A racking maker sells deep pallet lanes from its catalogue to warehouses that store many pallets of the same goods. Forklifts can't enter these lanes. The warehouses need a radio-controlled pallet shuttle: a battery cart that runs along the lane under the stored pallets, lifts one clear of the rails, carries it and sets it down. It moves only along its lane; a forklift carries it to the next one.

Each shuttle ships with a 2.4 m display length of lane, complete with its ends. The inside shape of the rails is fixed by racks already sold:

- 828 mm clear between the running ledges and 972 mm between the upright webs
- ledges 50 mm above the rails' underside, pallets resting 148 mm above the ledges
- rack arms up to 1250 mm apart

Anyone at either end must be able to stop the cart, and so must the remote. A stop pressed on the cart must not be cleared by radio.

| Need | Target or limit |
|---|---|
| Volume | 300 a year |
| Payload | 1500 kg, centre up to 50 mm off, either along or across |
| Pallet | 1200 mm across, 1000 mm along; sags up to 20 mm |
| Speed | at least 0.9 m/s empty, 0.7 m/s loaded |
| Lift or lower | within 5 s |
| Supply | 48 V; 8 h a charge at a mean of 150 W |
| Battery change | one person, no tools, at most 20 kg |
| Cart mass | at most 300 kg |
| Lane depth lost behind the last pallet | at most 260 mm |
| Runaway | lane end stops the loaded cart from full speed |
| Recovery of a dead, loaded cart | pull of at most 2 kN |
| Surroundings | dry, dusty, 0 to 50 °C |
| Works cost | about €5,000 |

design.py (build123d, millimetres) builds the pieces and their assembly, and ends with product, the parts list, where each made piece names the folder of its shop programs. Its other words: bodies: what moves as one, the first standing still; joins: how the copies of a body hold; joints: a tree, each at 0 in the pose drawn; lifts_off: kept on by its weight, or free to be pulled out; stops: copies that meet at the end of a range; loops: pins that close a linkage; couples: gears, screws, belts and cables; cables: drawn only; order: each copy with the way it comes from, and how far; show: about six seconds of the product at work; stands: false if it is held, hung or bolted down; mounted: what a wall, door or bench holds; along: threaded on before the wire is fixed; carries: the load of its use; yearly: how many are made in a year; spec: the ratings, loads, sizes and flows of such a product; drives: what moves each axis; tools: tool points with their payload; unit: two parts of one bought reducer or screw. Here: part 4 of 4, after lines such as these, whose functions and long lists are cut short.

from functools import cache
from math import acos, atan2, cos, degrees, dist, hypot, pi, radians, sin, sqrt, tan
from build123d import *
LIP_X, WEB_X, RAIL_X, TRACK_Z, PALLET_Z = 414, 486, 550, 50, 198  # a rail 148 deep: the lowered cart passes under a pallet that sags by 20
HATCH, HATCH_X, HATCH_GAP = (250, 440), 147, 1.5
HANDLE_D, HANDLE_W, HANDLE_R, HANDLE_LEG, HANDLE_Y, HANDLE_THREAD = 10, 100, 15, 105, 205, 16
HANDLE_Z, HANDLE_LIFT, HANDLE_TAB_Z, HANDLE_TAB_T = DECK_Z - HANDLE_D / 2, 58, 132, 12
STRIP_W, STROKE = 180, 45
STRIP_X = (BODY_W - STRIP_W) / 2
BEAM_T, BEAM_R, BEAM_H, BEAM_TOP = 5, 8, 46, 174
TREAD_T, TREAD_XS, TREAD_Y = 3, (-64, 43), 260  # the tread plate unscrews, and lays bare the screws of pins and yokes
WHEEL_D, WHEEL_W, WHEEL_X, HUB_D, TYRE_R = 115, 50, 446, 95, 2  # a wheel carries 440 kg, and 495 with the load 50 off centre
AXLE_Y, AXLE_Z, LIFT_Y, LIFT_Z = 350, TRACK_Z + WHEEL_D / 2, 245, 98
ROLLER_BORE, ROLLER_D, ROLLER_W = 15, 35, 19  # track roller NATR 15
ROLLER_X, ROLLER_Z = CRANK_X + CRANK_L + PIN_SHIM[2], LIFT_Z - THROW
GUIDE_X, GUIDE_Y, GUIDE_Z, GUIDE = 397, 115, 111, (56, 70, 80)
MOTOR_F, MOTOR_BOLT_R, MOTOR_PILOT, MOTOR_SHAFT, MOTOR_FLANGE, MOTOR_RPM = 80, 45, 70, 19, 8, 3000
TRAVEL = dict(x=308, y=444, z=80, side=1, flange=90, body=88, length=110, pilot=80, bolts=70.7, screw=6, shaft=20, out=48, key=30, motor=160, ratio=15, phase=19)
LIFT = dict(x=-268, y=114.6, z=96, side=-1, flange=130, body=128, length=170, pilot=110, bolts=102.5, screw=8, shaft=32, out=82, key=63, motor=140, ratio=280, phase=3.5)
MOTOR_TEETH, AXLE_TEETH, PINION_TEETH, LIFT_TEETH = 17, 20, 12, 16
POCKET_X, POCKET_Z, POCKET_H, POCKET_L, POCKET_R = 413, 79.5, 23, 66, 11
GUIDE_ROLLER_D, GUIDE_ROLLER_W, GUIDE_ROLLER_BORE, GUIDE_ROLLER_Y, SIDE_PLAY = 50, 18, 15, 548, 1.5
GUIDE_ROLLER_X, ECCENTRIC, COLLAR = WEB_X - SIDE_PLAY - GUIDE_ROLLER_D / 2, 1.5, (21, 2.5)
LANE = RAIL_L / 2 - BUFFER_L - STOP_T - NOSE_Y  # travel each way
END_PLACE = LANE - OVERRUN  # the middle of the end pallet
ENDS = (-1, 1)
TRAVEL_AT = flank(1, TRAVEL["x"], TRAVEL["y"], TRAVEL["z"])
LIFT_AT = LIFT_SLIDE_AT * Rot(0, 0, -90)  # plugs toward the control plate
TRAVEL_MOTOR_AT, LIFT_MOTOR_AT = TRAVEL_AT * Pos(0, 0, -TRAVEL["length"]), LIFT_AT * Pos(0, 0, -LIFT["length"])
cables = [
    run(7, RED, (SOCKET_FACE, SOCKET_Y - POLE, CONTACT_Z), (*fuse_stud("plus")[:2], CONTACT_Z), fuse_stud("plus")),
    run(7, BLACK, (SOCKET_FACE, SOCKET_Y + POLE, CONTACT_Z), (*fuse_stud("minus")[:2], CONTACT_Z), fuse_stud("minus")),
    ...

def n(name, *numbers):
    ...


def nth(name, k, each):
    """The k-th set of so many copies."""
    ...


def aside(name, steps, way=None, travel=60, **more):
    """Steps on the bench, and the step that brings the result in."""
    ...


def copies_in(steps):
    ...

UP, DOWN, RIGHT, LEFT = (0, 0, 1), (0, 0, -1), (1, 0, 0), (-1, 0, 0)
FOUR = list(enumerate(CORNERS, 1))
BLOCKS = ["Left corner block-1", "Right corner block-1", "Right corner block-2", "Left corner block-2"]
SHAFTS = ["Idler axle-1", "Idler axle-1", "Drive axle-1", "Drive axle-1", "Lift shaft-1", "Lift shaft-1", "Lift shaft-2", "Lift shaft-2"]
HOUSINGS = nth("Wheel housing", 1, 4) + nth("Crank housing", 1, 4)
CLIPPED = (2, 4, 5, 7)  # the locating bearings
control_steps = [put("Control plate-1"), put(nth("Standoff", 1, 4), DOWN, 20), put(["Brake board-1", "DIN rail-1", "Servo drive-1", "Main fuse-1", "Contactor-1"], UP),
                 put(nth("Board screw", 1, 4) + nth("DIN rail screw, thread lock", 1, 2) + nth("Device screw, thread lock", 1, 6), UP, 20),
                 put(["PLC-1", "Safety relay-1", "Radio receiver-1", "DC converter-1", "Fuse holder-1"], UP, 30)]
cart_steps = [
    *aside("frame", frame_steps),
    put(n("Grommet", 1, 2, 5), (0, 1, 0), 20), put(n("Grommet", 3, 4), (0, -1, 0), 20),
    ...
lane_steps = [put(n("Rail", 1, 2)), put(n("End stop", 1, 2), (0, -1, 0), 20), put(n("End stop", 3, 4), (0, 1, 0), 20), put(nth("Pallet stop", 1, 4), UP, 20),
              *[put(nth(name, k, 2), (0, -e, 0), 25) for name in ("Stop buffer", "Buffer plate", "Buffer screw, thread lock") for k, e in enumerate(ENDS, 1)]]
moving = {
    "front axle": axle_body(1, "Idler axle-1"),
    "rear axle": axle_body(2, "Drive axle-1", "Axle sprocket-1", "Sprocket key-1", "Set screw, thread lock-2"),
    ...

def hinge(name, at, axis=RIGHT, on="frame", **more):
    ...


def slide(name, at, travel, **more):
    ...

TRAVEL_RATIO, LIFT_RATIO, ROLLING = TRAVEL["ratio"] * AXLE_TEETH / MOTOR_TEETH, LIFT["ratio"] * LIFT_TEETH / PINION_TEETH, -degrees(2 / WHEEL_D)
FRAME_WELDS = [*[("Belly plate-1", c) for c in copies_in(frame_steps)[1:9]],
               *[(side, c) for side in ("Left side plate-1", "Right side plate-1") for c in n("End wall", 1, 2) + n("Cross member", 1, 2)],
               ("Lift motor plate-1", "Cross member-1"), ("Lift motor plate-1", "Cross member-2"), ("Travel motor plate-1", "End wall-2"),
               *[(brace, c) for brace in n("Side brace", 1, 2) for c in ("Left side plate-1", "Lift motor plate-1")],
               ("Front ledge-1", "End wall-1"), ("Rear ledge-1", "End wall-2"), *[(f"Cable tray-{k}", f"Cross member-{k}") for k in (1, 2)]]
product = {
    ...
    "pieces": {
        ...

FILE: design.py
        **{name: {"bought": what} for what, names in {
            "ISO7380 M4x8": ("Module screw, thread lock", "Guard screw, thread lock", "Socket screw, thread lock", "Device screw, thread lock", "Floor screw, thread lock", "Well screw, thread lock"),
            "ISO7380 M4x6": ("DIN rail screw, thread lock",), "ISO7380 M4x10": ("Control plate screw, thread lock",), "ISO7380 M6x12": ("Track roller screw, thread lock",),
            "ISO4762 M3x6": ("Board screw",), "ISO4762 M5x20": ("Motor screw",), "ISO4762 M6x16": ("Slide screw",),
            "ISO4762 M8x20": ("Lift slide screw", "Wheel housing screw"), "ISO4762 M8x35": ("Roller screw", "Clamp screw"),
            "ISO4762 M8x25": ("Slipper screw",), "ISO4762 M8x55": ("Guide screw",), "ISO4762 M10x25": ("Block screw",),
            "ISO10642 M3x10": ("Sensor screw",), "ISO10642 M6x20": ("Crank housing screw", "Travel gearbox screw"), "ISO10642 M8x20": ("Lift gearbox screw",),
            "ISO10642 M10x20": ("Buffer screw, thread lock",), "ISO10642 M10x25": ("Wheel screw, thread lock",),
            "ISO4026 M6x10": ("Set screw, thread lock", "Crank set screw, thread lock"), "ISO4026 M6x8": ("Short set screw, thread lock",),
            "ISO7089 M6": ("Slide washer",), "ISO7089 M8": ("Lift slide washer", "Slipper washer"), "ISO2338 8x20": ("Guide dowel",), "ISO2338 10x24": ("Block dowel",),
            "ISO4035 M8x1": ("Rail sensor nut",), "ISO4035 M12x1": ("Sensor nut",), "ISO7040 M8": ("Bumper nut",), "ISO7040 M10": ("Handle nut",), "GLAND M12": ("Cable gland",),
            "STANDOFF M3x12": ("Standoff",)}.items() for name in names},
    },
    "bodies": {"rack": copies_in(lane_steps), "frame": [c for c in copies_in(cart_steps) if not any(c in body for body in moving.values())], **moving},
    "joins": [
        *[[a, b, "weld"] for a, b in FRAME_WELDS],  # MAG fillet and stitch welds
        *[[f"{name}-{k}", f"{on}-{2 - k % 2}", "weld"] for name, on in (("End stop", "Rail"), ("Pallet stop", "Rail"), ("Beam cap", "Lift beam"), ("Beam pad", "Lift beam")) for k, _ in FOUR],
        *[[f"Bearing inner ring-{k}", on, "press"] for k, on in enumerate(SHAFTS, 1)],
        *[[f"Circlip-{k}", HOUSINGS[bearing - 1], "snap"] for k, bearing in enumerate(CLIPPED, 1)],
        *[[f"Crank-{k}", SHAFTS[k + 3], "clamp"] for k, _ in FOUR],
        *[[f"Block dowel-{k}", BLOCKS[k - 1], "press"] for k, _ in FOUR],
        *[[c, f"Guide block-{k}", "press"] for k, _ in FOUR for c in nth("Guide bush", k, 2) + nth("Guide dowel", k, 2)],
        *[[f"Standoff-{k}", "Control plate-1", "press"] for k, _ in FOUR],
        *[[f"{name} rotor-1", f"{name} gearbox input-1", "press"] for name in ("Travel", "Lift")],
        *[[f"{name} window-{k}", f"End wall-{k}", "glue"] for name in ("Display", "Laser") for k in (1, 2)],  # toughened acrylic adhesive, round the edge
        *[[c, "DIN rail-1", "snap"] for c in control_steps[-1]["put"]],
        ["Battery-1", "Belly plate-1", "rests"],
    ],
    "joints": [
        # The cart runs the whole of a lane, tens of metres; this range is that of the short piece drawn
        {"name": "travel", "type": "slide", "on": "rack", "moves": "frame", "at": [0, 0, TRACK_Z], "axis": [0, 1, 0], "range": [-LANE, LANE], "lifts_off": True},
        hinge("front axle", (0, -AXLE_Y, AXLE_Z)), hinge("rear axle", (0, AXLE_Y, AXLE_Z)),
        hinge("travel output", TRAVEL_AT.position), hinge("travel rotor", TRAVEL_MOTOR_AT.position),
        {**hinge("rear cranks", (0, LIFT_Y, LIFT_Z), range=[0, 180]), "name": "lift"}, hinge("front cranks", (0, -LIFT_Y, LIFT_Z)),
        hinge("lift output", LIFT_AT.position), hinge("lift rotor", LIFT_MOTOR_AT.position),
        slide("left strip", (-GUIDE_X, GUIDE_Y, GUIDE_Z), STROKE), slide("right strip", (GUIDE_X, GUIDE_Y, GUIDE_Z), STROKE),
        *[hinge(f"track roller {k}", (s * (ROLLER_X + ROLLER_W / 2), e * LIFT_Y, ROLLER_Z), on="front cranks" if e < 0 else "rear cranks") for k, (s, e) in FOUR],
        *[hinge(f"guide roller {k}", (s * GUIDE_ROLLER_X, e * GUIDE_ROLLER_Y, POCKET_Z), UP) for k, (s, e) in FOUR],
        *[slide(f"handle {k}", (HATCH_X + HANDLE_W / 2, e * HANDLE_Y, HANDLE_TAB_Z), HANDLE_LIFT, holds_by="hand") for k, e in enumerate(ENDS, 1)],
    ],
    "stops": [{"joint": "travel", "at": -LANE, "between": ["Strike plate-1", "Buffer plate-2"]}, {"joint": "travel", "at": LANE, "between": ["Strike plate-2", "Buffer plate-3"]},
              *[{"joint": f"handle {k}", "at": at, "between": [c, "Battery-1"]} for k in (1, 2) for at, c in ((0, f"Handle-{k}"), (HANDLE_LIFT, f"Handle nut-{2 * k}"))]],
    "loops": [{"between": ["left strip" if s < 0 else "right strip", f"track roller {k}"], "type": "slot", "at": [s * (ROLLER_X + ROLLER_W / 2), e * LIFT_Y, ROLLER_Z],
               "axis": list(RIGHT), "along": [0, 1, 0]} for k, (s, e) in FOUR],
    "couples": [
        {"follows": "front axle", "drive": "travel", "ratio": ROLLING, "friction": True, "between": ["Tyre-2", "Rail-2"]},
        {"follows": "rear axle", "drive": "travel", "ratio": ROLLING, "friction": True, "between": ["Tyre-4", "Rail-2"]},
        {"follows": "travel output", "drive": "rear axle", "ratio": AXLE_TEETH / MOTOR_TEETH, "between": ["Motor sprocket-1", "Axle sprocket-1"], "belt": "Travel chain-1"},
        {"follows": "travel rotor", "drive": "travel output", "ratio": TRAVEL["ratio"], "between": ["Travel gearbox input-1", "Travel gearbox output-1"], "unit": True},
        {"follows": "lift output", "drive": "lift", "ratio": LIFT_TEETH / PINION_TEETH, "between": ["Double sprocket-1", "Lift sprocket-2"], "belt": "Short lift chain-1"},
        {"follows": "front cranks", "drive": "lift output", "ratio": PINION_TEETH / LIFT_TEETH, "between": ["Lift sprocket-1", "Double sprocket-1"], "belt": "Long lift chain-1"},
        {"follows": "lift rotor", "drive": "lift output", "ratio": LIFT["ratio"], "between": ["Lift gearbox input-1", "Lift gearbox output-1"], "unit": True},
    ],
    "drives": [
        # 1.9 N m x 17.6 x 0.92 on wheels of 57.5 mm radius; three times that at peak
        {"joint": "travel", "by": ["Travel motor-1", "Travel rotor-1"], "rated": 535, "peak": 1600, "speed": round(MOTOR_RPM / 60 / TRAVEL_RATIO * pi * WHEEL_D), "brake": True},
        {"joint": "lift", "by": ["Lift motor-1", "Lift rotor-1"], "rated": 495, "peak": 700, "speed": round(MOTOR_RPM * 6 / LIFT_RATIO), "brake": True},
    ],
    "tools": [{"on": f"Tread plate-{k}", "at": [s * STRIP_X, 0, BEAM_TOP + TREAD_T], "payload_kg": 750} for k, s in ((1, -1), (2, 1))],
    "carries": [{"on": n("Lift beam", 1, 2), "newtons": 14715}],  # the pallet lies on the tread plates, which pass its weight straight into the beams
    "cables": cables,
    "order": [*lane_steps, *aside("cart", cart_steps, UP, 250)],
    "show": [{"move": {"travel": END_PLACE}, "seconds": 1}, {"light": True, "seconds": 0.2}, {"move": {"lift": 180}, "seconds": 3.8},
             {"move": {"travel": -END_PLACE}, "seconds": 1.6}, {"move": {"lift": 0}, "seconds": 3.8}],
    "stands": False, "mounted": n("Rail", 1, 2),  # the rails are bolted to the rack's arms, which aren't drawn
    "spec": {"grams": 317000, "volts": 48, "watts": 150, "run_hours": 8, "celsius": [0, 50]},  # watts: the mean over a shift; a loaded run draws up to 1100
}
